**Kick-off memo: hand-wound pilot's wristwatch**

An air-force supply office needs a plain mechanical wristwatch for aircrew who time turns and legs by the seconds hand. We will make 6,000 a year. We need the complete watch except for the strap and the screw back, which exist already.

**Must fit**
- One-piece strap, 18 mm wide and up to 2 mm thick.
- Screw back with thread M33 x 0.5. Its inner cover bears down on a 30 mm circle, 1.6 mm above the case's rim, to hold the movement. Inside that circle it leaves 0.5 mm more height.

**Size and mass, without back and strap**
- At most 52 mm long over the strap ends, 45 mm wide with the crown, and 14 mm high.
- At most 50 g.

**Use**
- Hour, minute and seconds hands share the dial's centre. The seconds hand moves at least four times a second.
- Wound by hand once a day, in no more than 25 turns of the crown. It runs at least 36 hours from full wind.
- Keeps time within 30 seconds a day from 0 to 40 °C. A watchmaker can correct the rate with only the back off.

**Abuse**
- Either end of the strap may be pulled with 100 N.
- It still runs after a 1 m fall onto a wooden floor.
- It keeps out water at 3 bar with the crown pushed in.

**Cost**
- Factory cost of no more than €300 a watch, without back and strap.

Processes and suppliers are open. Please come back with a layout, the main choices and their reasons, and a check against every line above.

## Design

## What the numbers ask for

- **Strap:** it runs round the bar and on behind the watch, so a pull of 100 N can load one bar with up to 200 N across an 18 mm gap, 100 N on each lug.
- **Water:** 3 bar on a 31 mm crystal is 0.3 × π/4 × 31² = 226 N.
- **Running time:** a barrel that turns once in 6 hours needs 6 turns of spring for 36 hours. I plan for 7.
- **Torque:** I take 8 N mm at the barrel at full wind, an estimate to be measured.
- **Mass:** with the crown pulled out, the width limit would allow a 40.7 mm case. Scaled in plan from this 44 g watch, that weighs 44 × (40.7/36.5)² = 55 g. So mass limits the case before width does, and I keep it close round the back's thread, at 36.5 mm.

## Choices that shape the watch

| Question | Taken | Rejected | Why |
|---|---|---|---|
| Seconds at the centre | Branch from the third wheel, above the bridges | Fourth wheel on the centre axis | The hourly wheel would have to share that axis, or move aside and leave the minute hand on an extra mesh with visible play |
| Beat | 18,000 an hour, 5 steps a second | 14,400 | That gives exactly 4 steps, with no margin |
| Strap ends | Fixed bars | Spring bars | Their thin sprung tips carry the load and can jump out |
| Crystal | Acrylic, pressed in | Ground glass with its own gasket | The cost aim: one moulding is both window and seal |
| Holding the movement | Separate steel ring | Tall rim on the main plate | The back bears 1.2 mm above the bridges; a rim that high means a thicker plate and much more milling |

The seconds branch has its own cock, 1.4 mm above the bridges. It stays 1.3 mm below the lugs' tips, so it adds nothing to the overall height.

## Fitting barrel and balance into 30 mm

These are the movement's two largest moving parts. The barrel is 13.3 mm over its teeth, and the balance 12.3 mm over its screws. Their axes stand 13.6 mm apart, which leaves 0.8 mm between them. The barrel's teeth clear the casing ring by 0.23 mm.

The mainspring is 1.3 x 0.13 x 345 mm. It fills 45 of the 88 mm² between arbor and barrel wall. About half full gives the most turns, here 7, so the watch runs 7 × 6 = 42 hours. Both ends are hooked, so the crown comes to a firm stop.

The winding pinion has 20 teeth and the ratchet wheel 52. A full wind takes 7 × 52/20 = 18.2 turns of the crown.

## From six hours to a fifth of a second

- Barrel to centre: 72/12 = 6.
- Centre to fourth: 80/10 × 75/10 = 60.
- Fourth to escape: 70/7 = 10. With 15 teeth and two beats a tooth, 60 × 10 × 15 × 2 = 18,000 beats an hour.
- Seconds hand: the third arbor turns 8 times an hour, and 8 × 75/10 = 60.
- Hour hand: 36/12 × 40/10 = 12.

The seconds pinion ends a branch with no load on it, so its hand would flutter within the tooth play. A bronze leaf presses on it with about 10 mN.

## Keeping rate and surviving a fall

The balance has a self-compensating hairspring for the temperature range. A regulator grips the upper balance setting and points to a scale on the cock, so the rate is corrected with only the back off.

The balance pivots are 0.1 mm thick, so both run in sprung shock settings. The third, fourth, escape and fork pivots are 0.19 mm or more and run in plain jewels; the centre arbor has a jewel only in the bridge, and runs in the brass plate below. There are 17 jewels in all.

## Winding and setting on one stem

A sliding pinion rides on the stem's square. Pushed in, the crown drives the winding pinion through one-way teeth. Pulled out 0.6 mm, it turns the minute wheel, and the cannon pinion slips on the centre arbor. One flat spring covers this work and holds both crown positions.

## Case, strap and water

The strap bars are 1.4 mm thick and soldered into the lugs. With their ends held, 200 N gives 200 × 18/12 ÷ (π × 1.4³/32) = 1,110 MPa; if the ends could turn, it would be half as much again. Soft stainless would bend, so they are spring-hard 301 wire. Its yield strength after soldering isn't settled yet: it must exceed the stress with the ends as the lugs really hold them, at worst 1,670 MPa, or the bars must be thicker, and the lugs round their holes too. They stand 2.85 mm from the case, enough for a 2 mm strap.

The crystal is 0.1 mm larger than its seat, and a brass ring holds it out from inside. Its skirt stands on a shoulder: 226 N over 103 mm² is 2.2 MPa. The crown's O-ring has 0.5 mm cord in a 0.385 mm gap, and stays on the tube when the crown is out.

## Materials and processes at 6,000 a year

This volume pays for blanking tools, a forging die and a crystal mould. The gear modules are 0.09 to 0.22. Our hobs stop at 0.3, so we broach these teeth.

| Pieces | Material | Process | What it asks of the shape |
|---|---|---|---|
| Case | 316 stainless | Forge, turn, mill, drill, polish | Rounded lug roots |
| Crown, ring, stem tube | 316; 303 for ring and tube | Turn, mill, drill | Stepped bores in crown and ring |
| Plate, bridges, cocks | C260 brass | Blank, mill, gild | Round recess corners; one steady pin of each pair in a slot |
| Train wheels | C260 brass | Blank, broach, gild | Rims and spokes wider than the strip is thick |
| Pinions | O1 tool steel | Turn, broach, harden, polish | Leaves cut down where the wheel is pressed on |
| Barrel, hour wheel | C360 brass | Turn, broach | Barrel teeth clear of the drum |
| Stem and its pinions | 42CrMo4 | Turn, mill or broach, harden | Saw teeth with 25° ramps |
| Levers, winding wheels, escape wheel, fork | C45 | Blank or mill, harden | Mostly one thickness |
| Balance | Phosphor bronze | Turn, cross out, tap | Symmetry |
| Crystal | Acrylic | Mould, buff | Parting and gate on the free rim |
| Dial, hands | C260 brass | Blank, paint | Hour and minute hands have drawn collars |

Jewels, shock settings, mainspring, hairspring, dial washer, O-ring and screws are bought in specialists' sizes.

## Order of assembly

1. Press jewels and lower setting into the plate; build wheels on pinions, and spring into barrel.
2. Set train and barrel, then their bridges; fit the winding wheels and click.
3. Turn over for the stem's pinions, setting work and cover spring.
4. Fit fork and pallet cock. Slide the balance in tilted, under the centre wheel, and fit its cock.
5. Fit seconds spring, pinion, driving wheel and cock.
6. Fit hour wheel, dial and hands, then screw on the casing ring.
7. Fit bars, stem tube and crystal to the case. Put in the movement, then stem and crown, and tighten the setting lever's screw.

## Check against the brief

| Target | Verdict |
|---|---|
| 18 mm strap, 2 mm thick | Met: 18 mm gap, 2.85 mm behind the bars |
| Back | Met: M33 x 0.5; ring 1.6 mm above the rim, its flat top 29.4 to 30.4 mm across; highest cock 0.2 mm above the ring, of 0.5 allowed |
| 52 x 45 x 14 mm | Met: 47 long, 40.8 wide with crown out, 12.2 high |
| 50 g | Met: 44 g |
| Central hands, 4 steps a second | Met: 5 |
| 25 turns to wind | Met: 18.2 |
| 36 hours | Met by calculation: 42 |
| 30 seconds a day, 0 to 40 °C | To be tested; regulator reached with the back off |
| 100 N on the strap | Open: bar 1,110 to 1,670 MPa, lug root about 90 MPa; settle the wire's strength or thicken the bars, work out the stress beside their holes, then test |
| 1 m fall | To be tested |
| 3 bar | To be tested with the back fitted |
| €300 | Not costed: suppliers' quotes and our shop times must be added up first; served by the acrylic crystal, the blanked parts and stock jewels and settings |

**Weak spots I accept or leave open**
- The balance should swing about 270° each way at full wind. That is an estimate, and a weak mainspring could bring it to 230–240°. It must be measured on first samples.
- The barrel bridge is only 0.4 mm thick between ratchet and centre wheel, and 0.2 mm in a small patch where the crown wheel's recess overlaps the centre wheel's.
- About 0.6 mm of steel remains beside the strap bars' holes at mid-lug, and only 0.3 mm at the lugs' outer faces. This stays open: the stress there under the strap's pull must be worked out before release, and the lugs made thicker if it is too high.
- The stud screw's hole runs close to the balance cock's flank.
- Each casing screw laps its ledge by only 0.35 mm.
- Nothing stops the balance during setting, so the seconds hand can't be set to a time signal.

design.py (build123d, millimetres) builds the pieces and their assembly, and ends with product, the parts list, where each made piece names the folder of its shop programs. Its other words: bodies: what moves as one, the first standing still; joins: how the copies of a body hold; joints: a tree, each at 0 in the pose drawn; stops: copies that meet at the end of a range; couples: gears, screws, belts and cables; followers: pushed along until they touch; springs: their two ends; order: each copy with the way it comes from, and how far; show: about six seconds of the product at work; pushed: stays until it is moved on; bends: pressed aside as the other moves; in_place: wound, tied or threaded where it sits; yearly: how many are made in a year; spec: the ratings, loads, sizes and flows of such a product. Part 1 of 3:

FILE: design.py
from math import atan2, degrees, dist, radians, sin, tan

from build123d import *


def polar(radius, angle, about=(0, 0)):
    point = Vector(radius, 0).rotate(Axis.Z, angle) + about
    return point.X, point.Y


def bearing(start, end):
    return degrees(atan2(end[1] - start[1], end[0] - start[0]))


def module_of(a, b, teeth, leaves):
    return 2 * dist(a, b) / (teeth + leaves)


def in_mesh(at, teeth, mate, mate_teeth, mate_turn):
    """The turn at which a wheel's teeth fall between those of its mate."""
    line = bearing(mate, at)
    return line + 180 + ((line - mate_turn) * mate_teeth % 360 + 180) / teeth


# Heights count from the main plate's upper face; the stem lies along +x. Heights under the bridges
DECK = 7.2  # that face above the crystal's crown
PLAY, TIGHT, SNUG, BITE = 0.03, 0.03, 0.05, 0.07  # running; pressed into a bored hole, into punched brass; leaves that cut into a wheel
SHAKE = 0.01  # side play of jewelled pivots, steady pins and pilots
FINE = 0.01  # pressed under 0.6: the holes scatter by more, so these pairs are sorted by gauge first
PLATE_D, FLANGE_D, PLATE_T, FLANGE_Z = 28.7, 30, 3, -1.45
BRIDGE_D, BRIDGE_T, BEVEL = 28.5, 2.3, 0.5
SHALLOW, BARREL_FLOOR, DEEP = -0.6, -0.9, -1.4  # floors in the plate
STEM_ROOF, LOW_ROOF, ROOF = 0.5, 1.25, 1.55  # ceilings under the bridges
STUD_FLOOR, WORK_FLOOR, COVER_FLOOR = -0.8, -1.4, -1.95  # floors on the dial side
RATCHET_FLOOR, CLICK_FLOOR, HEAD_FLOOR = 1.95, 1.75, 1.7  # floors on the bridges
COCK_FOOT, COCK_ROOF, COCK_TOP = 2.38, 3.2, 3.7  # seconds cock
SLOT_W = 1.2  # narrowest recess
STEADY_D, BRIDGE_STEADY_D, STEADY_L = 0.8, 1.3, 0.7  # steady pins
STEADY_SLIDE = 0.2  # of each pair, the second stands in a slot that is so much longer than wide
JEWEL_D, CENTRE_JEWEL_D, SHOCK_FOOT_D, JEWEL_T = 1.3, 1.8, 2, 0.35  # stock sizes; each is pressed as deep as gives the end play
SEAT_D, CENTRE_SEAT_D, SHOCK_SEAT = (size - TIGHT for size in (JEWEL_D, CENTRE_JEWEL_D, SHOCK_FOOT_D))
PIVOT_HOLE, THIRD_HOLE, CENTRE_HOLE, PLAIN_HOLE, ARBOR_HOLE, SECONDS_HOLE = 0.2, 0.48, 1, 1.3, 2, 0.6
M05, M08, M1 = (0.5, 0.125), (0.8, 0.2), (1, 0.25)  # miniature threads, ISO 1501: diameter, pitch
SMALL_HEAD_D, BRIDGE_BORE_D, COCK_BORE_D = 1.2, 2, 1.45

# Arbors
CENTRE = (0, 0)
BARREL = polar(7.5, -70)
THIRD = polar(5.3, 56)
FOURTH = polar(7.5, 90)
ESCAPE = polar(9, 113)
LEVER_LINE, ESCAPE_SPAN, FORK_SPAN = 237, 3.45, 4.05  # escape wheel, fork and balance stand in one line
PALLET = polar(ESCAPE_SPAN, LEVER_LINE, ESCAPE)
BALANCE = polar(FORK_SPAN, LEVER_LINE, PALLET)
CROWN_WHEEL = (8.5, 0)
CLICK = polar(7, 218, BARREL)
SETTING_WHEEL, MINUTE_WHEEL = (7.5, 0), polar(4.8, 41)
LEVER, YOKE = (13.15, -2.3), (10.3, -8.2)

# Screws and pins
BARREL_SCREWS = [polar(12.8, 19), polar(12.8, -32.5), polar(10.6, -121)]
TRAIN_SCREWS = [polar(12.65, 119), polar(12.65, 50)]
BALANCE_SCREW, SECONDS_SCREW, PALLET_SCREW = polar(12.4, -152.5), (-4.3, -4.15), (-8.6, 5.5)
CASING_SCREWS = [polar(13.45, 31.5), polar(13.45, -121)]
CORE_SCREWS, CORE_HOLES = [[polar(1.4, a, about) for a in (90, -90)] for about in (CENTRE, CROWN_WHEEL)]
COVER_SCREWS = [(5.3, -2), (5.2, -6.9)]
BARREL_PINS, TRAIN_PINS = [(12.3, -4.9), (-5.8, -7.3)], [(-3.6, 12.8), (5.6, 11.8)]
BALANCE_PINS, SECONDS_PINS = [(-12.6, -4.4), (-9.3, -9.3)], [(-5.4, -3.9), (-4.5, -7.2)]
PALLET_PINS = [(-10.1, 4.4), (-4.3, 2.4)]
FOOT_ANGLES, FOOT_R, FOOT_D, FOOT_L, FOOT_HOLE, FOOT_SINK, FOOT_SCREW_Z = (38, 218), 12, 0.8, 2.8, 0.85, 0.15, -2.2
FEET = [polar(FOOT_R, a) for a in FOOT_ANGLES]

# Gearing: the barrel turns once in 6 hours; 60 x 10 x 15 x 2 = 18,000 beats an hour. Counts under the bridges
BARREL_TEETH, CENTRE_LEAVES, CENTRE_TEETH, THIRD_LEAVES = 72, 12, 80, 10
THIRD_TEETH, FOURTH_LEAVES, FOURTH_TEETH, ESCAPE_LEAVES, ESCAPE_TEETH = 75, 10, 70, 7, 15
DRIVING_TEETH, SECONDS_LEAVES = 75, 10
RATCHET_TEETH, CROWN_TEETH, WINDING_TEETH = 52, 32, 20
CANNON_LEAVES, MINUTE_TEETH, MINUTE_LEAVES, HOUR_TEETH, SETTING_TEETH, CONTRATE_TEETH = 12, 36, 10, 40, 14, 12
BARREL_MODULE = module_of(BARREL, CENTRE, BARREL_TEETH, CENTRE_LEAVES)
CENTRE_MODULE = module_of(CENTRE, THIRD, CENTRE_TEETH, THIRD_LEAVES)
THIRD_MODULE = module_of(THIRD, FOURTH, THIRD_TEETH, FOURTH_LEAVES)
FOURTH_MODULE = module_of(FOURTH, ESCAPE, FOURTH_TEETH, ESCAPE_LEAVES)
SECONDS_MODULE = module_of(THIRD, CENTRE, DRIVING_TEETH, SECONDS_LEAVES)
WINDING_MODULE = module_of(CROWN_WHEEL, BARREL, CROWN_TEETH, RATCHET_TEETH)
MINUTE_MODULE = module_of(CENTRE, MINUTE_WHEEL, MINUTE_TEETH, CANNON_LEAVES)
HOUR_MODULE = module_of(CENTRE, MINUTE_WHEEL, HOUR_TEETH, MINUTE_LEAVES)
# Ogival watch teeth, in modules: thickness, addendum, dedendum, radius of the ogive
WHEEL, LEAF, WINDING, SETTING = (1.45, 1.35, 1.35, 2), (1.15, 0.75, 1.65, 0.85), (1.35, 1.25, 1.55, 2), (1.2, 1.05, 1.8, 1.6)
WHEEL_T, ESCAPE_T, RATCHET_T, CROWN_WHEEL_T, WINDING_T, MINUTE_T, LEVER_T = 0.2, 0.15, 0.5, 0.6, 0.4, 0.3, 0.4
CENTRE_Z, THIRD_Z, FOURTH_Z, ESCAPE_Z, DRIVING_Z, MINUTE_Z = 1.25, 0.4, -0.35, -0.9, 2.75, -1.9
CENTRE_BORE, THIRD_BORE, FOURTH_BORE, ESCAPE_BORE, DRIVING_BORE, MINUTE_BORE = 1.8, 0.9, 0.8, 0.9, 1.2, 1.4
CROWN_TURN = 180 / CROWN_TEETH
RATCHET_TURN = in_mesh(BARREL, RATCHET_TEETH, CROWN_WHEEL, CROWN_TEETH, CROWN_TURN)

# Turned pieces: (diameter, from this height on) ..., then the height of the end. The train's pivots are 0.19
PIVOT_D, LOW_SHOULDER, TOP_SHOULDER, LOW_END, TOP_END = PIVOT_HOLE - SHAKE, DEEP + PLAY, ROOF - PLAY, DEEP - JEWEL_T, ROOF + JEWEL_T
FULL = 20  # the teeth keep their full height
HOUR_BORE, HOUR_HAND_HOLE, MINUTE_HAND_HOLE, SECONDS_HAND_HOLE = 1.7, 2.3, 1.6, 0.65
CANNON_BORE, JAW_GAP, JAW_FROM, JAW_SPREAD, SLIT_W, SLIT_FROM = 1, 0.9, -1.9, 0.04, 0.4, -3.7
HUB_BORE, ROLLER_BORE, BALANCE_BORE, COLLET_BORE, FORK_BORE, PIPE_BORE = 0.45, 0.4, 1.3, 0.5, 0.5, 0.4
# An arbor has plain shoulders at its jewels; a wheel is centred by a pilot, then pressed over cut-down leaves that bite like a knurl
CENTRE_ARBOR = [(CANNON_BORE - PLAY, -4.05), (PLAIN_HOLE - PLAY, WORK_FLOOR - PLAY), (1.5, BARREL_FLOOR + PLAY), (FULL, -0.8),
                (CENTRE_BORE + BITE, CENTRE_Z), (CENTRE_BORE - SHAKE, 1.42), (1.4, 1.48), (CENTRE_HOLE - SHAKE, TOP_SHOULDER), (0, TOP_END)]
# The cannon pinion's jaws climb the first cone and snap down the second
CENTRE_CONES = [(0.42, CENTRE_ARBOR[0][1]), *[((CANNON_BORE - PLAY) / 2, z) for z in (-3.95, JAW_FROM - 0.15)], *[((JAW_GAP + JAW_SPREAD) / 2, z) for z in (JAW_FROM, WORK_FLOOR - PLAY)]]
THIRD_ARBOR = [(PIVOT_D, SHALLOW - JEWEL_T), (0.5, SHALLOW + PLAY), (THIRD_BORE - SHAKE, THIRD_Z - 0.3), (THIRD_BORE + BITE, THIRD_Z),
               (FULL, THIRD_Z + WHEEL_T), (0.7, 1.47), (HUB_BORE + FINE, TOP_SHOULDER), (0, 3.25)]
FOURTH_ARBOR = [(PIVOT_D, LOW_END), (0.5, LOW_SHOULDER), (FOURTH_BORE - SHAKE, FOURTH_Z - 0.3), (FOURTH_BORE + BITE, FOURTH_Z),
                (FULL, FOURTH_Z + WHEEL_T), (0.5, 0.9), (PIVOT_D, TOP_SHOULDER), (0, TOP_END)]
ESCAPE_COLLET = [(1.2, ESCAPE_Z - 0.1), (ESCAPE_BORE, ESCAPE_Z), (1.3, ESCAPE_Z + ESCAPE_T), (0, -0.55)]  # rivet head, neck, flange
ESCAPE_ARBOR = [(PIVOT_D, LOW_END), (0.34, LOW_SHOULDER), (COLLET_BORE - SHAKE, -1.15), (COLLET_BORE + BITE, ESCAPE_Z),
                (FULL, ESCAPE_COLLET[-1][1]), (0.34, 0.2), (PIVOT_D, TOP_SHOULDER), (0, TOP_END)]
SECONDS_PIPE = [(0.9, -5.2), (SECONDS_HAND_HOLE, -5.1), (0.9, -4.9), (0, -4.15)]  # rivet head, neck, pipe
SECONDS_ARBOR = [(PIPE_BORE + FINE, -5), (SECONDS_HOLE - PLAY, SECONDS_PIPE[-1][1]), (0.45, -3.4), (0.8, 2.45),  # only a short journal runs in the centre pinion
                 (FULL, 2.7), (0.5, 3.05), (PIVOT_D, COCK_ROOF - PLAY), (0, COCK_ROOF + JEWEL_T)]
DRIVING_HUB = [(DRIVING_BORE + SNUG, 2.35), (1.9, DRIVING_Z + WHEEL_T), (0, 3.3)]
CANNON_PIPE = [(MINUTE_HAND_HOLE + SNUG, -4.6), (1.25, SLIT_FROM), (MINUTE_HAND_HOLE + SNUG, -2.3), (FULL, -2), (0, WORK_FLOOR - PLAY)]
MINUTE_ARBOR = [(FULL, -2.45), (MINUTE_BORE + BITE, MINUTE_Z), (MINUTE_BORE - SHAKE, MINUTE_Z + MINUTE_T), (1.2, -1.5), (0, WORK_FLOOR - PLAY)]
HOUR_PIPE = [(HOUR_HAND_HOLE + SNUG, -3.95), (2.6, -3.4), (5, -2.7), (FULL, -2.28), (0, -2.03)]
MINUTE_POST, SETTING_POST, YOKE_POST, POST_PLAY = 0.8, 1, 0.9, 0.05

# Barrel and winding wheels
DRUM_D, DRUM_BORE, LID_D, BARREL_Z, BARREL_TOP, BARREL_WALL = 12.3, 11.2, 11.4, -0.8, 1.1, 0.25
LID_HOLE, CORE_D, SQUARE = 2.5, 3.6, 1.3
HOOK_H, HOOK_FROM, HOOK_TO, HOOK_ANGLES, RELIEF_D, CATCH_D, CATCH_ANGLE = 0.15, -0.15, 0.45, (20, 70), 0.6, 0.4, -12  # the mainspring's hooks
BARREL_TEETH_TOP = -0.15  # the teeth run under the barrel bridge
BARREL_DRUM = [(FULL, BARREL_Z), (DRUM_D, BARREL_TEETH_TOP), (0, BARREL_TOP)]
RATCHET_Z = RATCHET_FLOOR + 0.08
BARREL_ARBOR = [(PLAIN_HOLE - PLAY, -1.6), (ARBOR_HOLE - PLAY, BARREL_FLOOR + PLAY), (CORE_D, BARREL_Z + BARREL_WALL + 0.02), (LID_HOLE - PLAY, BARREL_TOP - BARREL_WALL - 0.02), (ARBOR_HOLE - PLAY, LOW_ROOF - PLAY), (0, RATCHET_Z + RATCHET_T - 0.05)]
ARBOR_TAPPING = [(M08[0] - M08[1], 0.9), (M08[0], 1.2), (0, BARREL_ARBOR[-1][1])]
MAINSPRING_T, MAINSPRING_W, MAINSPRING_COILS = 0.13, 1.3, 15  # 345 long: 7 turns, 42 hours
CROWN_BORE, CROWN_SINK, CORE_TOP = 4.2, 4.9, 2.42
CLICK_HOLE, CLICK_NECK, CLICK_LIFT, CLICK_HEEL, CLICK_SPRING_R, CLICK_SPRING_ARC, CLICK_WIRE = 1.1, 0.65, 25, -85, 1.5, 320, 0.15
CLICK_LEG, CLICK_LEG_L, CLICK_KNEE, ANCHOR_HOLE = CLICK_HEEL + 3, 0.4, 0.15, 0.4
BEAK_ROOM = polar(1.2, 95, CLICK)  # the beak swings out into this as it is lifted
CLICK_ANCHOR = polar(CLICK_SPRING_R, CLICK_LEG - CLICK_SPRING_ARC, CLICK)

# Escapement and balance
BANKING, FORK_Z, FORK_T, NECK_W, PALLET_COCK_T = 7, -0.92, 0.2, 1.3, 0.5
ESCAPE_TOOTH = [(2.1, 10), (2.6, 0), (2.67, 3.5), (2.52, 5), (2.1, 14)]  # club tooth, undercut so that only its corner locks: radius, angle
STONE_W, STONE_L, STONE_T, STONE_R = 0.35, 0.8, 0.3, 2.69  # 2.4 degrees of lock and 2 of drop
STONE_JAW_L, STONE_JAW_R, STONE_JAW_BACK = 0.75, 0.3, 0.2  # the fork's jaws clear the teeth in front and the plate behind
ENTRY, EXIT = (33, 24, 0.14), (-27, -50, 0.08)  # place on the wheel, direction, slant of the impulse face
IMPULSE_R, IMPULSE_HOLE, CRESCENT_AT, GUARD_AT, GUARD_TIP, GUARD_Z, GUARD_D, WIRE = 0.75, 0.4, 0.93, 2.6, 3.62, -1.15, 0.25, 0.2
PALLET_ARBOR = [(PIVOT_D, LOW_END), (FORK_BORE - SHAKE, LOW_SHOULDER), (FORK_BORE + FINE, FORK_Z), (0.8, FORK_Z + FORK_T), (PIVOT_D, SHALLOW - PLAY), (0, SHALLOW + JEWEL_T)]
ROLLER = [(1, -1.25), (0.65, -1.05), (2.3, -0.55), (0, -0.2)]
STAFF_PIVOT, STAFF_END, KNOCK = 0.1, 2.12, 325  # at KNOCK the impulse pin is about to strike the fork's horn
STAFF = [(STAFF_PIVOT, -STAFF_END), (ROLLER_BORE + FINE, -1.6), (1.7, ROLLER[-1][1]), (BALANCE_BORE + TIGHT, 0), (COLLET_BORE + FINE, 0.3), (STAFF_PIVOT, 1.6), (0, STAFF_END)]
BALANCE_D, RIM_W, RIM_H, ARM_W, ARM_T, ARM_ANGLE, SWING = 11.4, 0.4, 1, 1.3, 0.25, 115, 270
WAY_OUT, WAY_OUT_L, WAY_OUT_TILT = 185, 3.8, 7.5  # tilted out of its jewel, the balance slides this way from under the centre wheel
TIMING_ANGLES = [a + half for half in (0, 180) for a in (15, 28, 54, 93, 125, 156)]
HAIR_T, HAIR_W, HAIR_Z, HAIR_COILS, COLLET_D = 0.04, 0.12, 0.95, 12, 1.3  # 2.5 Hz with this balance
STUD_R, STUD_ANGLE, STUD_SIZE, STUD_SCREW_ANGLE, STUD_SCREW_Z = 2.55, 156, 0.4, 215, 1.8
STUD = polar(STUD_R, STUD_ANGLE, BALANCE)
SHOCK_D, SHOCK_NECK, SHOCK_TOP, SHOCK_CAP, SHOCK_JEWEL_D = 3, 2.4, 2.7, 2.5, 1.3
SCALE_R, SCALE_FROM, SCALE_STEP, SCALE_TICKS, ENGRAVE = 7.2, -134, 6.5, 7, 0.12
POINTER, CURB_ANGLE, CURB_L, REGULATOR_T, REGULATOR_RANGE = -101, 86, 1.6, 0.15, (-68, 19.5)
CURB_PINS = [polar(STUD_R + side * (WIRE + HAIR_T + SHAKE) / 2, CURB_ANGLE + side * 3.5) for side in (-1, 1)]  # staggered to leave a web
LEAF_T, LEAF_ROOT, LEAF_RISE = 0.08, 4.8, 3  # seconds spring

# Stem and setting work; the stem's pieces count their heights along x
STEM_Z, STROKE, STEM_SQUARE, STEM_HOLE, PILOT_HOLE, WINDING_BORE, WINDING_PLAY = -0.4, 0.6, 0.85, 1.5, 0.6, 1.2, 0.07
PILOT_END, SLOT_FROM, SLOT_TO, WINDING_X, SQUARE_FROM, SQUARE_TO, THREAD_FROM = 7.4, 8.7, 12.3, 11.85, 8.75, 11.4, 19.2
STEM_END = 21  # the stem is screwed tight against the end of the crown's thread
STEM = [(PILOT_HOLE - 0.05, 7.6), (WINDING_BORE - WINDING_PLAY, SQUARE_FROM), (STEM_HOLE - 0.05, SLOT_TO - PLAY), (0.8, 12.68), (STEM_HOLE - 0.05, 13.22), (M1[0], 14.3), (0, STEM_END)]
CLUTCH_D, CLUTCH_FACE, CONTRATE_X, CONTRATE_H, CONTRATE_BORE, SHIFT = 3, 11.65, 9.45, 0.55, 2.1, 0.6
SAW_TEETH, SAW_SPAN, SAW_RAMP, SAW_MESH, SAW_RECESS = 12, 28, 25, 0.15, 0.35  # one-way teeth between the two pinions
CLUTCH_SQUARE = STEM_SQUARE + 0.05
CLUTCH = [(CLUTCH_D, CONTRATE_X), (1.7, 10.35), (CLUTCH_D, 10.95), (0, CLUTCH_FACE)]
WINDING_HUB = [(CLUTCH_D, CLUTCH_FACE - SAW_MESH), (FULL, WINDING_X), (0, WINDING_X + WINDING_T)]
LEVER_Z, LEVER_PIN_D, LEVER_PIN_L, LEVER_SWING, YOKE_SWING, COVER_T = WORK_FLOOR - PLAY - LEVER_T, 0.5, 0.6, 15.3, 5, 0.4
LEVER_STUD, LEVER_TAIL, LEVER_HOLE, LEVER_BORE_D, LEVER_BOSS_D, LEVER_NECK = (12.95, 0), (12.45, -4.8), 1, 1.6, 1.6, 3.2
JUMPER_TIP, JUMPER_ANGLE, JUMPER_L, JUMPER_H = (12.05, -4.55), -10, 8, 0.42
SPRING_WALL, YOKE_LOOP, YOKE_LOOP_R, YOKE_LEG, YOKE_SPREAD = 8.3, (8.95, -6.6), 0.55, 3, 15
WASHER_D, WASHER_HOLE, WASHER_T = 5, 2.7, 0.04
DIAL_T, DIAL_HOLE, TICK_R, TICK_L, HOUR_TICK_L, TICKS, HOURS, HAND_T, COLLAR_H = 0.4, 2.8, 13.6, 0.8, 1.8, 60, 12, 0.2, 0.3

# Case
CASE_D, STRAP_GAP, OVER_LUGS, LUG_TIP_W, LUG_BLEND, LUG_ROOT_R = 36.5, 18, 47, 1.8, 40, 1.2
BAR_D, BAR_L, BAR_Y, BAR_Z, BAR_HOLE = 1.4, 21.8, 21.8, 2.7, 1.45
BACK_THREAD, CASE_BORE, CRYSTAL_SEAT, TUBE_D, TUBE_FROM, TUBE_TO = (33, 0.5), 31.1, 31, 2.5, 17, 19.9
RIM_Z, GASKET_Z, THREAD_Z, RELIEF_Z, LEDGE_Z, SKIRT_Z, BEZEL_Z = 1.9, 1.65, 0.4, -0.5, -3.45, -3.9, -4.9
RING_D, RING_LEDGE, RING_TOP = 31, 1.5, 3.5
CRYSTAL_WALL, CRYSTAL_GRIP = 1.1, 0.1  # the skirt is squeezed between its seat and the tension ring
CRYSTAL_RIM_Z = -5.3  # where the skirt meets the dome, clear of the bezel
CROWN_D, CROWN_FROM, CROWN_TO, FLUTES, FLUTE_DEPTH = 6.5, 18.3, 21.9, 28, 0.25
SEAL_X, SEAL_GROOVE_D = 18.9, 3.3  # O-ring 2.5 x 0.5


# Features that several pieces share
def flat(outline, thickness):
    with BuildPart() as piece:
        extrude(outline, thickness, dir=(0, 0, 1))
    return piece.part


def discs(diameter, *places):
    return [Pos(at) * Face(Wire.make_circle(diameter / 2)) for at in places]


def cut(faces, low, high):
    extrude([Pos(0, 0, low) * face for face in faces], high - low, dir=(0, 0, 1), mode=Mode.SUBTRACT)


def raised(faces, low, high):
    extrude([Pos(0, 0, low) * face for face in faces], high - low, dir=(0, 0, 1))


def slot(start, end, width):
    with BuildSketch() as outline:
        with Locations(Pos((Vector(start) + end) / 2) * Rot(0, 0, bearing(start, end))):
            SlotCenterToCenter(dist(start, end), width)
    return outline.face()


def slot_ends(first, second):
    return [polar(side * STEADY_SLIDE / 2, bearing(first, second), second) for side in (-1, 1)]

def steady_holes(pins, diameter=STEADY_D):
    """A hole for the first pin, and for the second a slot that points at it."""
    return [*discs(diameter, pins[0]), slot(*slot_ends(*pins), diameter)]


def rounded(x0, y0, x1, y1):
    with BuildSketch() as outline:
        with Locations(((x0 + x1) / 2, (y0 + y1) / 2)):
            RectangleRounded(x1 - x0, y1 - y0, SLOT_W / 2)
    return outline.face()


def countersink(diameter, hole, top, *places):
    with Locations(*[(*at, top) for at in places]):
        Cone(hole / 2, diameter / 2, (diameter - hole) / 2, align=(Align.CENTER, Align.CENTER, Align.MAX), mode=Mode.SUBTRACT)


def sideways(at, z, angle):
    """A place whose z axis lies level and points toward the angle."""
    return Pos(*at, z) * Rot(0, 0, angle) * Rot(0, 90, 0)


def cross_hole(place, diameter, start, end):
    with Locations(place * Pos(0, 0, (start + end) / 2)):
        Cylinder(diameter / 2, end - start, mode=Mode.SUBTRACT)


def revolved(*profile):
    with BuildPart() as piece:
        with BuildSketch(Plane.XZ):
            Polygon(*profile, align=None)
        revolve(axis=Axis.Z)
    return piece.part


def corners_of(steps):
    return [(d / 2, z) for (d, low), (_, high) in zip(steps, steps[1:]) for z in (low, high)]


def turned(steps, bore=0):
    return revolved((bore / 2, steps[0][1]), *corners_of(steps), (bore / 2, steps[-1][1]))


def all_round(edges, count):
    return Face(Wire([edge.rotate(Axis.Z, 360 * k / count) for k in range(count) for edge in edges]))


def toothed(teeth, module, form):
    thick, addendum, dedendum, ogive = (module * size for size in form)
    pitch = module * teeth / 2
    half = degrees(thick / 2 / pitch)
    following = 360 / teeth - half
    with BuildLine() as tooth:
        RadiusArc(polar(pitch, -half), (pitch + addendum, 0), -ogive)
        RadiusArc((pitch + addendum, 0), polar(pitch, half), -ogive)
        Polyline(polar(pitch, half), polar(pitch - dedendum, half), polar(pitch - dedendum, following), polar(pitch, following))
    return all_round(tooth.edges(), teeth)


def crossed_out(outline, rim_d, hub_d, bore, spokes=5, spoke_w=0.35, thickness=WHEEL_T):
    with BuildSketch() as wheel:
        add(outline)
        Circle(rim_d / 2, mode=Mode.SUBTRACT)
        with PolarLocations(rim_d / 4, spokes):
            Rectangle(rim_d / 2 + 0.1, spoke_w)
        Circle(hub_d / 2)
        Circle(bore / 2, mode=Mode.SUBTRACT)
    return flat(wheel.sketch, thickness)


def with_teeth(section, steps, bore=0):
    with BuildPart() as piece:
        raised([section], steps[0][1], steps[-1][1])
        add(turned(steps, bore), mode=Mode.INTERSECT)
    return piece.part


def spiral(radii, thickness):
    """A ribbon of half turns that starts on +x and passes through the radii, anticlockwise."""
    edges, ends = [], []
    for side in (-thickness / 2, thickness / 2):
        points = [((r + side) * (-1) ** k, 0) for k, r in enumerate(radii)]
        edges += [Edge.make_three_point_arc(a, ((a[0] + b[0]) / 2, (a[0] - b[0]) / 2), b) for a, b in zip(points, points[1:])]
        ends.append((points[0], points[-1]))
    return Face(Wire(edges + [Edge.make_line(*pair) for pair in zip(*ends)]))


def bent(path, diameter):
    with BuildPart() as piece:
        with BuildSketch(Plane(path @ 0, z_dir=path % 0)):
            Circle(diameter / 2)
        sweep(path=path)
    return piece.part


def groove(start, end, top):
    """An engraved line, a vee of 60 degrees."""
    with BuildSketch(Plane((*start, top), x_dir=(0, 0, -1), z_dir=Vector(end) - start)) as vee:
        RegularPolygon(ENGRAVE, 3)
    return Solid.extrude(vee.sketch.face(), Vector(end) - start)


# Case
def case_outline():
    inner, tip = STRAP_GAP / 2, OVER_LUGS / 2
    with BuildSketch() as outline:
        with BuildLine():
            Polyline(polar(CASE_D / 2, LUG_BLEND), (inner, 10), (inner, tip), (inner + LUG_TIP_W, tip))
            ThreePointArc((inner + LUG_TIP_W, tip), (12, 17.2), polar(CASE_D / 2, LUG_BLEND))
        make_face()
        fillet(outline.vertices().group_by(Axis.Y)[-1], 0.4)
        mirror(about=Plane.YZ)
        mirror(about=Plane.XZ)
        Circle(CASE_D / 2)
        fillet([v for v in outline.vertices() if abs(v.X) < inner + 0.01 and 10 < abs(v.Y) < CASE_D / 2], LUG_ROOT_R)
    return outline.face()


CASE_BACK = [(17.5, RIM_Z), (17.7, 1.7), (17.7, 1.2), (19.3, 1.2), (24.5, 5), (26, 4.2)]  # rim, then the lugs' backs
CASE_FRONT = [(26, 3.2), (22.6, -0.3), (CASE_D / 2, -2.5), (16.2, BEZEL_Z)]  # the lugs' arched fronts, then the bezel
# Crystal seat, dial opening, room for the dial, the ring's shoulder, relief and thread M33 x 0.5 for the back, gasket seat
CASE_BORES = [(CRYSTAL_SEAT, BEZEL_Z), (28.4, SKIRT_Z), (FLANGE_D + 0.1, LEDGE_Z), (CASE_BORE, FLANGE_Z), (33.1, RELIEF_Z), (BACK_THREAD[0], THREAD_Z), (33.8, GASKET_Z), (0, RIM_Z)]


def make_case():
    with BuildPart() as case:
        with BuildSketch(Plane.XZ):
            with BuildLine():
                Polyline(*CASE_FRONT[2:], (0, BEZEL_Z), (0, RIM_Z), *CASE_BACK, CASE_FRONT[0])
                ThreePointArc(*CASE_FRONT[:3])
            make_face()
        revolve(axis=Axis.Z)
        extrude(case_outline(), DECK, both=True, mode=Mode.INTERSECT)
        add(turned(CASE_BORES), mode=Mode.SUBTRACT)
        cross_hole(sideways(CENTRE, STEM_Z, 0), STEM_HOLE, 15, CASE_D / 2)
        cross_hole(sideways(CENTRE, STEM_Z, 0), TUBE_D, TUBE_FROM, CASE_D)
        for side in (-1, 1):
            cross_hole(sideways((0, side * BAR_Y), BAR_Z, 0), BAR_HOLE, -STRAP_GAP, STRAP_GAP)
    return case.part


def make_pin(diameter, length):
    return turned([(diameter, 0), (0, length)])


RING_BORES = [(PLATE_D + 0.1, FLANGE_Z), (BRIDGE_D + 0.1, 0.1), (29.4, RING_LEDGE), (0, RING_TOP)]
RING_OUTSIDE = [(RING_D / 2, FLANGE_Z), (RING_D / 2, RING_TOP - 0.3), (RING_D / 2 - 0.3, RING_TOP)]


def make_casing_ring():
    with BuildPart() as ring:
        add(revolved((0, FLANGE_Z), *RING_OUTSIDE, (0, RING_TOP)))
        add(turned(RING_BORES), mode=Mode.SUBTRACT)
        cross_hole(sideways(CENTRE, STEM_Z, 0), STEM_HOLE, 14, RING_D)
    return ring.part


def make_crystal():
    outer, inner = (CRYSTAL_SEAT + CRYSTAL_GRIP) / 2, CRYSTAL_SEAT / 2 - CRYSTAL_WALL
    with BuildPart() as crystal:
        with BuildSketch(Plane.XZ) as section:
            with BuildLine():
                Polyline((inner, CRYSTAL_RIM_Z), (inner, SKIRT_Z), (outer, SKIRT_Z), (outer, -6.2))
                TangentArc((0, -DECK), (outer, -6.2), tangent=(1, 0))
                TangentArc((0, CRYSTAL_WALL - DECK), (inner, CRYSTAL_RIM_Z), tangent=(1, 0))
                Line((0, -DECK), (0, CRYSTAL_WALL - DECK))
            make_face()
            fillet(section.vertices().group_by(Axis.X)[-1].sort_by(Axis.Y)[0], 1)
            fillet(section.vertices().sort_by_distance((inner, CRYSTAL_RIM_Z))[0], 0.5)
        revolve(axis=Axis.Z)
    return crystal.part


TENSION_RING, TENSION_BORE = [(CRYSTAL_SEAT - 2 * CRYSTAL_WALL + CRYSTAL_GRIP, -4.7), (0, SKIRT_Z)], 28
TUBE_OUTSIDE = [((TUBE_D + TIGHT) / 2, TUBE_FROM), ((TUBE_D + TIGHT) / 2, TUBE_TO - 0.2), (TUBE_D / 2 - 0.1, TUBE_TO)]  # with a lead-in for the seal
STEM_TUBE_BORE = STEM_HOLE + 0.05  # it closes as the tube is pressed in, and the stem's hub must still pass
CROWN_OUTSIDE = [(2.8, CROWN_FROM), (CROWN_D / 2, CROWN_FROM + 0.35), (CROWN_D / 2, 20.6), (2.9, 21), (0, CROWN_TO)]
CROWN_BORES = [(TUBE_D + 0.1, CROWN_FROM), (SEAL_GROOVE_D, SEAL_X - 0.35), (TUBE_D + 0.1, SEAL_X + 0.35), (M1[0], TUBE_TO), (M1[0] - M1[1], STEM_END), (0, 21.4)]


def make_tension_ring():
    return turned(TENSION_RING, TENSION_BORE)


def make_stem_tube():
    return revolved((STEM_TUBE_BORE / 2, TUBE_FROM), *TUBE_OUTSIDE, (STEM_TUBE_BORE / 2, TUBE_TO))


def crown_section():
    with BuildLine() as flute:
        Polyline(polar(CROWN_D / 2, -1), polar(CROWN_D / 2, 1))
        SagittaArc(polar(CROWN_D / 2, 1), polar(CROWN_D / 2, 360 / FLUTES - 1), FLUTE_DEPTH)
    return all_round(flute.edges(), FLUTES)


def make_crown():
    with BuildPart() as crown:
        with BuildSketch(Plane.XZ):
            with BuildLine():
                Polyline((0, CROWN_TO), (0, CROWN_FROM), *CROWN_OUTSIDE[:-1])
                TangentArc(CROWN_OUTSIDE[-1], CROWN_OUTSIDE[-2], tangent=(1, 0))
            make_face()
        revolve(axis=Axis.Z)
        extrude(crown_section(), CROWN_TO, dir=(0, 0, 1), mode=Mode.INTERSECT)
        add(turned(CROWN_BORES), mode=Mode.SUBTRACT)
    return crown.part


def make_crown_seal():
    with BuildPart() as seal:
        Torus(1.5, 0.25)
    return seal.part


# Plate, bridges and cocks
PLATE_SEATS = [THIRD, FOURTH, ESCAPE, PALLET]
PLATE_M1 = [*BARREL_SCREWS, *TRAIN_SCREWS, BALANCE_SCREW, *CASING_SCREWS]
PLATE_PINS = [BARREL_PINS, TRAIN_PINS, BALANCE_PINS]


def pinion_slot(reach):
    return slot((SLOT_TO - SLOT_W / 2, -reach), (SLOT_TO - SLOT_W / 2, reach), SLOT_W)


def pinion_window():
    return (rounded(SLOT_FROM, -2, SLOT_TO, 2) + pinion_slot(2.45)).face()


def stud_slot():
    return slot((SLOT_TO, 0), (LEVER_STUD[0] + STROKE + (LEVER_PIN_D - SLOT_W) / 2, 0), SLOT_W)


def make_main_plate():  # under the bridges and on the dial side
    with BuildPart() as plate:
        add(turned([(FLANGE_D, -PLATE_T), (PLATE_D, FLANGE_Z), (0, 0)]))
        cut(discs(13.4, BALANCE) + discs(7.4, FOURTH) + discs(6.8, CENTRE) + discs(6, THIRD), SHALLOW, 0)
        cut(discs(14, BARREL) + discs(3, CENTRE), BARREL_FLOOR, 0)
        cut(discs(5.9, ESCAPE) + discs(2.2, FOURTH) + discs(5, PALLET) + discs(2.8, BALANCE), DEEP, 0)
        cut([slot(PALLET, BALANCE, NECK_W)], DEEP, 0)  # its cheeks bank the fork
        cut([slot(BALANCE, polar(WAY_OUT_L, WAY_OUT, BALANCE), SLOT_W)], DEEP, 0)  # for the staff's way out
        raised(discs(STEADY_D - SHAKE, *PALLET_PINS), SHALLOW, SHALLOW + PALLET_COCK_T)
        # Dial side: motion work, setting work, and the posts that they turn on
        cut(discs(9, CENTRE) + discs(8.2, MINUTE_WHEEL) + [rounded(2.4, -9.8, 16, 2.4)], -PLATE_T, COVER_FLOOR)
        cut(discs(4, CENTRE, SETTING_WHEEL) + discs(8.2, MINUTE_WHEEL) + discs(3.3, YOKE_LOOP) + [rounded(SPRING_WALL, -9.8, 16, 2.4)], -PLATE_T, WORK_FLOOR)
        raised(discs(MINUTE_POST - PLAY, MINUTE_WHEEL), MINUTE_ARBOR[0][1], WORK_FLOOR)
        raised(discs(SETTING_POST - POST_PLAY, SETTING_WHEEL) + discs(YOKE_POST - POST_PLAY, YOKE), COVER_FLOOR, WORK_FLOOR)
        raised(discs(2 * YOKE_LOOP_R - WIRE - POST_PLAY, YOKE_LOOP), COVER_FLOOR, WORK_FLOOR)  # in the yoke spring's loop
        cut(discs(SHOCK_D + 0.2, BALANCE), -PLATE_T, -BRIDGE_T)
        # Stem: windows for its pinions, its bearings, and the slot that stops the setting lever's stud
        cut([pinion_window()], -PLATE_T, 0)
        cut([stud_slot()], -PLATE_T, STUD_FLOOR)
        cross_hole(sideways(CENTRE, STEM_Z, 0), STEM_HOLE, SLOT_TO - 1, FLANGE_D)
        cross_hole(sideways(CENTRE, STEM_Z, 0), PILOT_HOLE, PILOT_END, SLOT_TO)
        cut(discs(SEAT_D, *PLATE_SEATS) + discs(SHOCK_SEAT, BALANCE) + discs(PLAIN_HOLE, CENTRE, BARREL) + discs(LEVER_HOLE, LEVER), -PLATE_T, 0)
        for pins in PLATE_PINS:
            cut(steady_holes(pins, BRIDGE_STEADY_D), -PLATE_T, 0)
        cut(discs(FOOT_HOLE, *FEET) + discs(M1[0], *PLATE_M1) + discs(M08[0], PALLET_SCREW, *COVER_SCREWS), -PLATE_T, 0)
        for angle in FOOT_ANGLES:
            cross_hole(sideways(CENTRE, FOOT_SCREW_Z, angle), M08[0], FOOT_R, FLANGE_D)
    return plate.part


def bridge(outline, pins):
    """The body of a bridge: its outline, the bevel of the movement's rim, and the steady pins."""
    rim = BRIDGE_D / 2
    with BuildPart() as body:
        raised([outline], 0, BRIDGE_T)
        add(revolved((0, 0), (rim + 1, 0), (rim + 1, BRIDGE_T - BEVEL - 1), (rim - BEVEL, BRIDGE_T), (0, BRIDGE_T)), mode=Mode.INTERSECT)
        raised(discs(BRIDGE_STEADY_D - SHAKE, *pins), -STEADY_L, 0)
    return body.part


def screw_seats(*places):
    cut(discs(BRIDGE_BORE_D, *places), HEAD_FLOOR, BRIDGE_T)
    cut(discs(M1[0] + 0.1, *places), 0, BRIDGE_T)


def barrel_bridge_outline():
    with BuildSketch() as outline:
        with BuildLine():
            Polyline((13, 10), (5.2, 2.3))
            ThreePointArc((5.2, 2.3), (3, 1.45), (1.2, 1.7))
            ThreePointArc((1.2, 1.7), (-0.9, 1.8), (-2.3, 0.5))
            ThreePointArc((-2.3, 0.5), (-3.6, -1.8), (-5.9, -3.1))
            Polyline((-5.9, -3.1), (-8.5, -15), (15, -15), (15, 10), (13, 10))
        make_face()
        Circle(BRIDGE_D / 2, mode=Mode.INTERSECT)
        for screw in CASING_SCREWS:
            add(slot(screw, polar(3, bearing(CENTRE, screw), screw), 2.6), mode=Mode.SUBTRACT)
    return outline.face()


def make_barrel_bridge():
    with BuildPart() as piece:
        add(bridge(barrel_bridge_outline(), BARREL_PINS))
        cut(discs(12.3, BARREL) + discs(2, BEAK_ROOM), RATCHET_FLOOR, BRIDGE_T)
        cut(discs(7.8, CROWN_WHEEL) + discs(3.4, CLICK), CLICK_FLOOR, BRIDGE_T)
        raised(discs(STEADY_D - PLAY, CROWN_WHEEL), CLICK_FLOOR, BRIDGE_T)
        screw_seats(*BARREL_SCREWS)
        cut(discs(LEVER_BORE_D, LEVER), HEAD_FLOOR, BRIDGE_T)
        # Underside: room for the barrel, balance, train and the stem's pinions
        cut(discs(DRUM_D + 0.4, BARREL) + discs(8.3, THIRD) + [pinion_window()], 0, LOW_ROOF)
        cut(discs(10.1, CENTRE) + discs(13, BALANCE), 0, ROOF)
        cut([pinion_slot(1.7)], 0, RATCHET_FLOOR)
        cut([slot((SLOT_TO, 0), (BRIDGE_D / 2, 0), STEM_HOLE)], 0, STEM_ROOF)
        cut(discs(ARBOR_HOLE, BARREL) + discs(CENTRE_SEAT_D, CENTRE) + discs(LEVER_HOLE, LEVER) + discs(ANCHOR_HOLE, CLICK_ANCHOR), 0, BRIDGE_T)
        cut(discs(M08[0], CLICK, SECONDS_SCREW, *CORE_HOLES) + steady_holes(SECONDS_PINS), 0, BRIDGE_T)
    return piece.part


def train_bridge_outline():
    with BuildSketch() as outline:
        with BuildLine():
            Polyline((1.8, 2.7), (-4.8, 6.9), (-13.5, 15), (15, 15), (15, 14.3), (4.4, 2.9))
            ThreePointArc((4.4, 2.9), (3.1, 2.35), (1.8, 2.7))
        make_face()
        Circle(BRIDGE_D / 2, mode=Mode.INTERSECT)
    return outline.face()


TRAIN_JEWELS, TRAIN_SINK, SECONDS_SINK = [THIRD, FOURTH, ESCAPE], 2.4, 1.75


def make_train_bridge():
    with BuildPart() as piece:
        add(bridge(train_bridge_outline(), TRAIN_PINS))
        screw_seats(*TRAIN_SCREWS)
        cut(discs(10.1, CENTRE) + discs(8.3, THIRD) + discs(4, FOURTH, ESCAPE) + discs(13, BALANCE), 0, ROOF)
        cut(discs(SEAT_D, *TRAIN_JEWELS), 0, BRIDGE_T)
        countersink(TRAIN_SINK, SEAT_D, BRIDGE_T, *TRAIN_JEWELS)
    return piece.part


def balance_cock_outline():
    with BuildSketch() as outline:
        Polygon((-6.2, 0.5), (-9, 3.5), (-9.7, 3.8), (-11.1, 3.3), (-10.05, 1.6), (-16, -7.1), (-9.6, -15), align=None)
        fillet(outline.vertices().filter_by_position(Axis.Y, 3.2, 4).filter_by_position(Axis.X, -12, -9.5), 0.3)
        add(discs(4.1, BALANCE))
        Circle(BRIDGE_D / 2, mode=Mode.INTERSECT)
    return outline.face()


def stud_outline(size=STUD_SIZE):
    with BuildSketch() as outline:
        RegularPolygon(size / 2, 3, major_radius=False, rotation=STUD_SCREW_ANGLE + 180)
    return outline.face()


SCALE = [(polar(SCALE_R, SCALE_FROM + k * SCALE_STEP, BALANCE), polar(SCALE_R - (0.65 if 0 < k < SCALE_TICKS - 1 else 0.85), SCALE_FROM + k * SCALE_STEP, BALANCE)) for k in range(SCALE_TICKS)]


def make_balance_cock():
    with BuildPart() as piece:
        add(bridge(balance_cock_outline(), BALANCE_PINS))
        screw_seats(BALANCE_SCREW)
        cut(discs(13, BALANCE), 0, LOW_ROOF)
        cut(discs(SHOCK_SEAT, BALANCE) + [Pos(STUD) * stud_outline()], 0, BRIDGE_T)
        cross_hole(sideways(STUD, STUD_SCREW_Z, STUD_SCREW_ANGLE), M05[0], 0.1, 1.5)
        add([groove(*tick, BRIDGE_T) for tick in SCALE], mode=Mode.SUBTRACT)
        with BuildSketch(Plane((*SCALE[0][0], BRIDGE_T), x_dir=(0, 0, -1), z_dir=polar(1, SCALE_FROM + 90))):
            RegularPolygon(ENGRAVE, 3)
        revolve(axis=Axis(BALANCE, (0, 0, 1)), revolution_arc=(SCALE_TICKS - 1) * SCALE_STEP, mode=Mode.SUBTRACT)
    return piece.part


def seconds_cock_outline():
    nose, heel, toe = 1.35, (-6.9, -7), polar(6.3, 188, BARREL)
    with BuildSketch() as outline:
        with BuildLine():
            ThreePointArc(polar(nose, -60), polar(nose, 30), polar(nose, 120))
            Line(polar(nose, 120), (-2.5, 0.05))
            ThreePointArc((-2.5, 0.05), (-3.9, -1.95), (-6, -3.15))
            Line((-6, -3.15), heel)
            ThreePointArc(heel, (-5.4, -7.7), toe)
            RadiusArc(toe, polar(nose, -60), 6.3)
        make_face()
    return outline.face()


COCK_HEAD_FLOOR = COCK_TOP - 0.45


def make_seconds_cock():
    with BuildPart() as piece:
        raised([seconds_cock_outline()], COCK_FOOT, COCK_TOP)
        raised(discs(STEADY_D - SHAKE, *SECONDS_PINS), COCK_FOOT - STEADY_L, COCK_FOOT)
        cut(discs(2 * LEAF_ROOT + 0.2, CENTRE), COCK_FOOT, COCK_ROOF)
        cut(discs(COCK_BORE_D, SECONDS_SCREW), COCK_HEAD_FLOOR, COCK_TOP)
        cut(discs(SEAT_D, CENTRE) + discs(M08[0] + 0.1, SECONDS_SCREW), COCK_FOOT, COCK_TOP)
        countersink(SECONDS_SINK, SEAT_D, COCK_TOP, CENTRE)
    return piece.part

def pallet_cock_outline():
    with BuildSketch() as outline:
        with BuildLine():
            ThreePointArc((-10.4, 3.2), (-11.3, 2.9), (-11.9, 3.7))
            ThreePointArc((-11.9, 3.7), (-10.5, 5.7), (-8.4, 6.5))
            ThreePointArc((-8.4, 6.5), (-7, 6.05), (-5.8, 6.4))
            ThreePointArc((-5.8, 6.4), (-4.8, 6.25), (-4.35, 5.4))
            ThreePointArc((-4.35, 5.4), (-4, 4.1), (-3.3, 3.1))
            ThreePointArc((-3.3, 3.1), (-3.6, 1.3), (-5.4, 1.3))
            ThreePointArc((-5.4, 1.3), (-6.9, 4.15), (-9.3, 3.4))
            Line((-9.3, 3.4), (-10.4, 3.2))
        make_face()
    return outline.face()


def make_pallet_cock():
    with BuildPart() as piece:
        raised([pallet_cock_outline()], 0, PALLET_COCK_T)
        cut(discs(SEAT_D, PALLET) + steady_holes(PALLET_PINS) + discs(M08[0] + 0.05, PALLET_SCREW), 0, PALLET_COCK_T)
        countersink(SMALL_HEAD_D + 0.1, M08[0] + 0.05, PALLET_COCK_T, PALLET_SCREW)
    return piece.part


# Barrel and winding
def barrel_section():
    return toothed(BARREL_TEETH, BARREL_MODULE, WHEEL)


BARREL_BORES = [(ARBOR_HOLE, BARREL_Z), (DRUM_BORE, BARREL_Z + BARREL_WALL), (LID_D, BARREL_TOP - BARREL_WALL), (0, BARREL_TOP)]
LID = [(LID_D + SNUG, BARREL_TOP - BARREL_WALL), (0, BARREL_TOP)]
CATCH = polar(DRUM_BORE / 2 + 0.1, CATCH_ANGLE)  # an undercut step in the barrel's wall
CATCH_RAMP = polar((DRUM_BORE - SLOT_W) / 2 + 0.25, CATCH_ANGLE + 4)
RELIEF = polar(RELIEF_D / 2, HOOK_ANGLES[0] - 90, polar((CORE_D + HOOK_H) / 2, HOOK_ANGLES[0]))  # forms the face of the arbor's hook


def make_barrel():
    with BuildPart() as barrel:
        add(with_teeth(barrel_section(), BARREL_DRUM))
        add(turned(BARREL_BORES), mode=Mode.SUBTRACT)
        cut(discs(CATCH_D, CATCH) + discs(SLOT_W, CATCH_RAMP), BARREL_Z + BARREL_WALL, BARREL_TOP)
    return barrel.part


def make_barrel_lid():
    return turned(LID, LID_HOLE)


def hook_outline():
    crest = polar(CORE_D / 2 + HOOK_H, HOOK_ANGLES[0] - 5)
    with BuildSketch() as outline:
        with BuildLine():
            Polyline(crest, CENTRE, polar(CORE_D / 2 - 0.01, HOOK_ANGLES[1]))
            TangentArc(crest, polar(CORE_D / 2 - 0.01, HOOK_ANGLES[1]), tangent=polar(1, HOOK_ANGLES[0] + 85))
        make_face()
    return outline.face()


def make_barrel_arbor():
    top = BARREL_ARBOR[-1][1]
    with BuildPart() as arbor:
        add(turned(BARREL_ARBOR))
        with BuildSketch(Plane.XY.offset(RATCHET_Z)):
            Circle(CORE_D / 2)
            Rectangle(SQUARE - PLAY, SQUARE - PLAY, mode=Mode.SUBTRACT)
        extrude(amount=RATCHET_T, mode=Mode.SUBTRACT)
        raised([hook_outline()], HOOK_FROM, HOOK_TO)
        cut(discs(RELIEF_D, RELIEF), BARREL_Z, top)
        add(turned(ARBOR_TAPPING), mode=Mode.SUBTRACT)
    return arbor.part


def make_mainspring():
    """Its eye hangs on the arbor's hook and its tongue butts in the barrel's catch, so the crown stops at full wind."""
    first, last, halves = CORE_D / 2 + 0.07, (DRUM_BORE - MAINSPRING_T) / 2, 2 * MAINSPRING_COILS - 4
    radii = [first, first, *[first + 0.2 + (last - first - 0.5) * k / halves for k in range(halves + 1)], last, last]
    tongue = slot((last + 0.01, 0), polar((CATCH_D - MAINSPRING_T) / 2, CATCH_ANGLE - 90, CATCH), MAINSPRING_T)
    with BuildPart() as spring:
        raised([spiral(radii, MAINSPRING_T), tongue], -0.5, MAINSPRING_W - 0.5)
        with BuildSketch(Plane.XY.offset(HOOK_FROM - 0.05)):
            Polygon(CENTRE, *[polar(CORE_D, a) for a in HOOK_ANGLES], align=None)
            Circle(first + MAINSPRING_T, mode=Mode.INTERSECT)
        extrude(amount=HOOK_TO - HOOK_FROM + 0.1, mode=Mode.SUBTRACT)
    return spring.part


def make_ratchet_wheel():
    with BuildSketch() as outline:
        add(toothed(RATCHET_TEETH, WINDING_MODULE, WINDING))
        Rectangle(SQUARE, SQUARE, mode=Mode.SUBTRACT)
    return flat(outline.sketch, RATCHET_T)


def make_crown_wheel():
    with BuildPart() as wheel:
        raised([toothed(CROWN_TEETH, WINDING_MODULE, WINDING)], 0, CROWN_WHEEL_T)
        cut(discs(CROWN_BORE, CENTRE), 0, CROWN_WHEEL_T)
        countersink(CROWN_SINK, CROWN_BORE, CROWN_WHEEL_T, CENTRE)
    return wheel.part


CORE_OUTSIDE = [(CROWN_BORE / 2 - PLAY, CLICK_FLOOR), (CROWN_BORE / 2 - PLAY, CORE_TOP - (CROWN_SINK - CROWN_BORE) / 2), (CROWN_SINK / 2 - PLAY, CORE_TOP)]


def make_crown_wheel_core():
    with BuildPart() as core:
        add(revolved((0, CLICK_FLOOR), *CORE_OUTSIDE, (0, CORE_TOP)))
        cut(discs(STEADY_D, CENTRE) + discs(M08[0] + 0.05, *CORE_SCREWS), 0, CORE_TOP)
        countersink(SMALL_HEAD_D + 0.1, M08[0] + 0.05, CORE_TOP, *CORE_SCREWS)
    return core.part


def make_click():
    """Its beak jams in the root of a ratchet tooth; winding lifts it out anticlockwise."""
    step = 360 / RATCHET_TEETH
    gap = RATCHET_TURN + step * (round((209 - RATCHET_TURN) / step - 0.5) + 0.5)
    ratchet = Vector(BARREL) - CLICK
    beak = [polar(r, gap + a, ratchet) for r, a in ((6.1, 2.2), (5.38, 0.6), (5.38, -0.6), (6.05, -1.8))]
    with BuildSketch() as outline:
        with BuildLine():
            Polyline(polar(1.6, CLICK_HEEL), polar(0.95, CLICK_HEEL))
            RadiusArc(polar(0.95, CLICK_HEEL), polar(0.95, -45), -0.95)
            Polyline(polar(0.95, -45), polar(1.45, -32), polar(0.95, -5))  # the tail is turned clear of the teeth
            RadiusArc(polar(0.95, -5), polar(0.95, 60), -0.95)
            Polyline(polar(0.95, 60), *beak, polar(1.6, 100))
            ThreePointArc(polar(1.6, 100), polar(1.6, 180), polar(1.6, CLICK_HEEL))
        make_face()
        Circle(CLICK_HOLE / 2, mode=Mode.SUBTRACT)
    return flat(outline.sketch, LEVER_T)


def make_click_spring():
    """Nearly a full turn under the click: one leg down in the bridge, the other up against the click's heel."""
    lead = degrees(CLICK_KNEE / CLICK_SPRING_R)
    with BuildLine() as path:
        ring = CenterArc(CENTRE, CLICK_SPRING_R, CLICK_LEG - lead, 2 * lead - CLICK_SPRING_ARC)
        for at, along, up in ((ring @ 0, -(ring % 0), 1), (ring @ 1, ring % 1, -1)):
            bend = TangentArc(at, at + (along + (0, 0, up)) * CLICK_KNEE, tangent=along)
            Line(bend @ 1, bend @ 1 + (0, 0, up * CLICK_LEG_L))
    return bent(path.wire(), CLICK_WIRE)


# Train. The shop hobs nothing under module 0.3, so all teeth and leaves are broached
def centre_leaves():
    return toothed(CENTRE_LEAVES, BARREL_MODULE, LEAF)


def third_leaves():
    return toothed(THIRD_LEAVES, CENTRE_MODULE, LEAF)


def fourth_leaves():
    return toothed(FOURTH_LEAVES, THIRD_MODULE, LEAF)


def escape_leaves():
    return toothed(ESCAPE_LEAVES, FOURTH_MODULE, LEAF)


def seconds_leaves():
    return toothed(SECONDS_LEAVES, SECONDS_MODULE, LEAF)


def make_centre_pinion():
    with BuildPart() as pinion:
        add(with_teeth(centre_leaves(), CENTRE_ARBOR, SECONDS_HOLE))
        add(revolved(*CENTRE_CONES, (1, CENTRE_CONES[-1][1]), (1, CENTRE_CONES[0][1])), mode=Mode.SUBTRACT)
    return pinion.part


def make_third_pinion():
    return with_teeth(third_leaves(), THIRD_ARBOR)


def make_fourth_pinion():
    return with_teeth(fourth_leaves(), FOURTH_ARBOR)


def make_escape_pinion():
    return with_teeth(escape_leaves(), ESCAPE_ARBOR)


def make_seconds_pinion():
    return with_teeth(seconds_leaves(), SECONDS_ARBOR)


def make_centre_wheel():
    return crossed_out(toothed(CENTRE_TEETH, CENTRE_MODULE, WHEEL), 8, 3, CENTRE_BORE)


def make_third_wheel():
    return crossed_out(toothed(THIRD_TEETH, THIRD_MODULE, WHEEL), 6.4, 2, THIRD_BORE)


def make_fourth_wheel():
    return crossed_out(toothed(FOURTH_TEETH, FOURTH_MODULE, WHEEL), 5.4, 1.8, FOURTH_BORE)


def make_driving_wheel():
    return crossed_out(toothed(DRIVING_TEETH, SECONDS_MODULE, WHEEL), 8.2, 3.2, DRIVING_BORE)


def make_driving_hub():
    return turned(DRIVING_HUB, HUB_BORE)


LEAF_LINE = bearing(SECONDS_SCREW, CENTRE)


def seconds_spring_outline():
    with BuildSketch() as outline:
        add(seconds_cock_outline())
        Rectangle(2 * LEAF_ROOT + 0.4, BRIDGE_D, rotation=LEAF_LINE, mode=Mode.SUBTRACT)
        add([slot(SECONDS_SCREW, CENTRE, 0.4), *discs(1.1, CENTRE)])
        add(discs(M08[0] + 0.1, SECONDS_SCREW) + steady_holes(SECONDS_PINS) + discs(SECONDS_HOLE, CENTRE), mode=Mode.SUBTRACT)
    return outline.face()


def make_seconds_spring():
    """A leaf that lifts the seconds pinion against its jewel with 10 mN; drawn free, so it lies 0.18 in the pinion's collar."""
    root = Plane((*polar(-LEAF_ROOT, LEAF_LINE), LEAF_T), z_dir=polar(1, LEAF_LINE))
    blank = flat(seconds_spring_outline(), LEAF_T)
    with BuildPart() as spring:
        add(blank.split(root, Keep.BOTTOM))
        add(blank.split(root.offset(-0.01), Keep.TOP).rotate(Axis(root.origin, polar(1, LEAF_LINE - 90)), LEAF_RISE))
    return spring.part


# Escapement, in the fork's own axes: +x points to the balance
def make_escape_wheel():
    with BuildLine() as tooth:
        Polyline(*[polar(*corner) for corner in ESCAPE_TOOTH], polar(ESCAPE_TOOTH[0][0], ESCAPE_TOOTH[0][1] + 360 / ESCAPE_TEETH))
    return crossed_out(all_round(tooth.edges(), ESCAPE_TEETH), 3.6, 1.6, ESCAPE_BORE, 4, 0.25, ESCAPE_T)
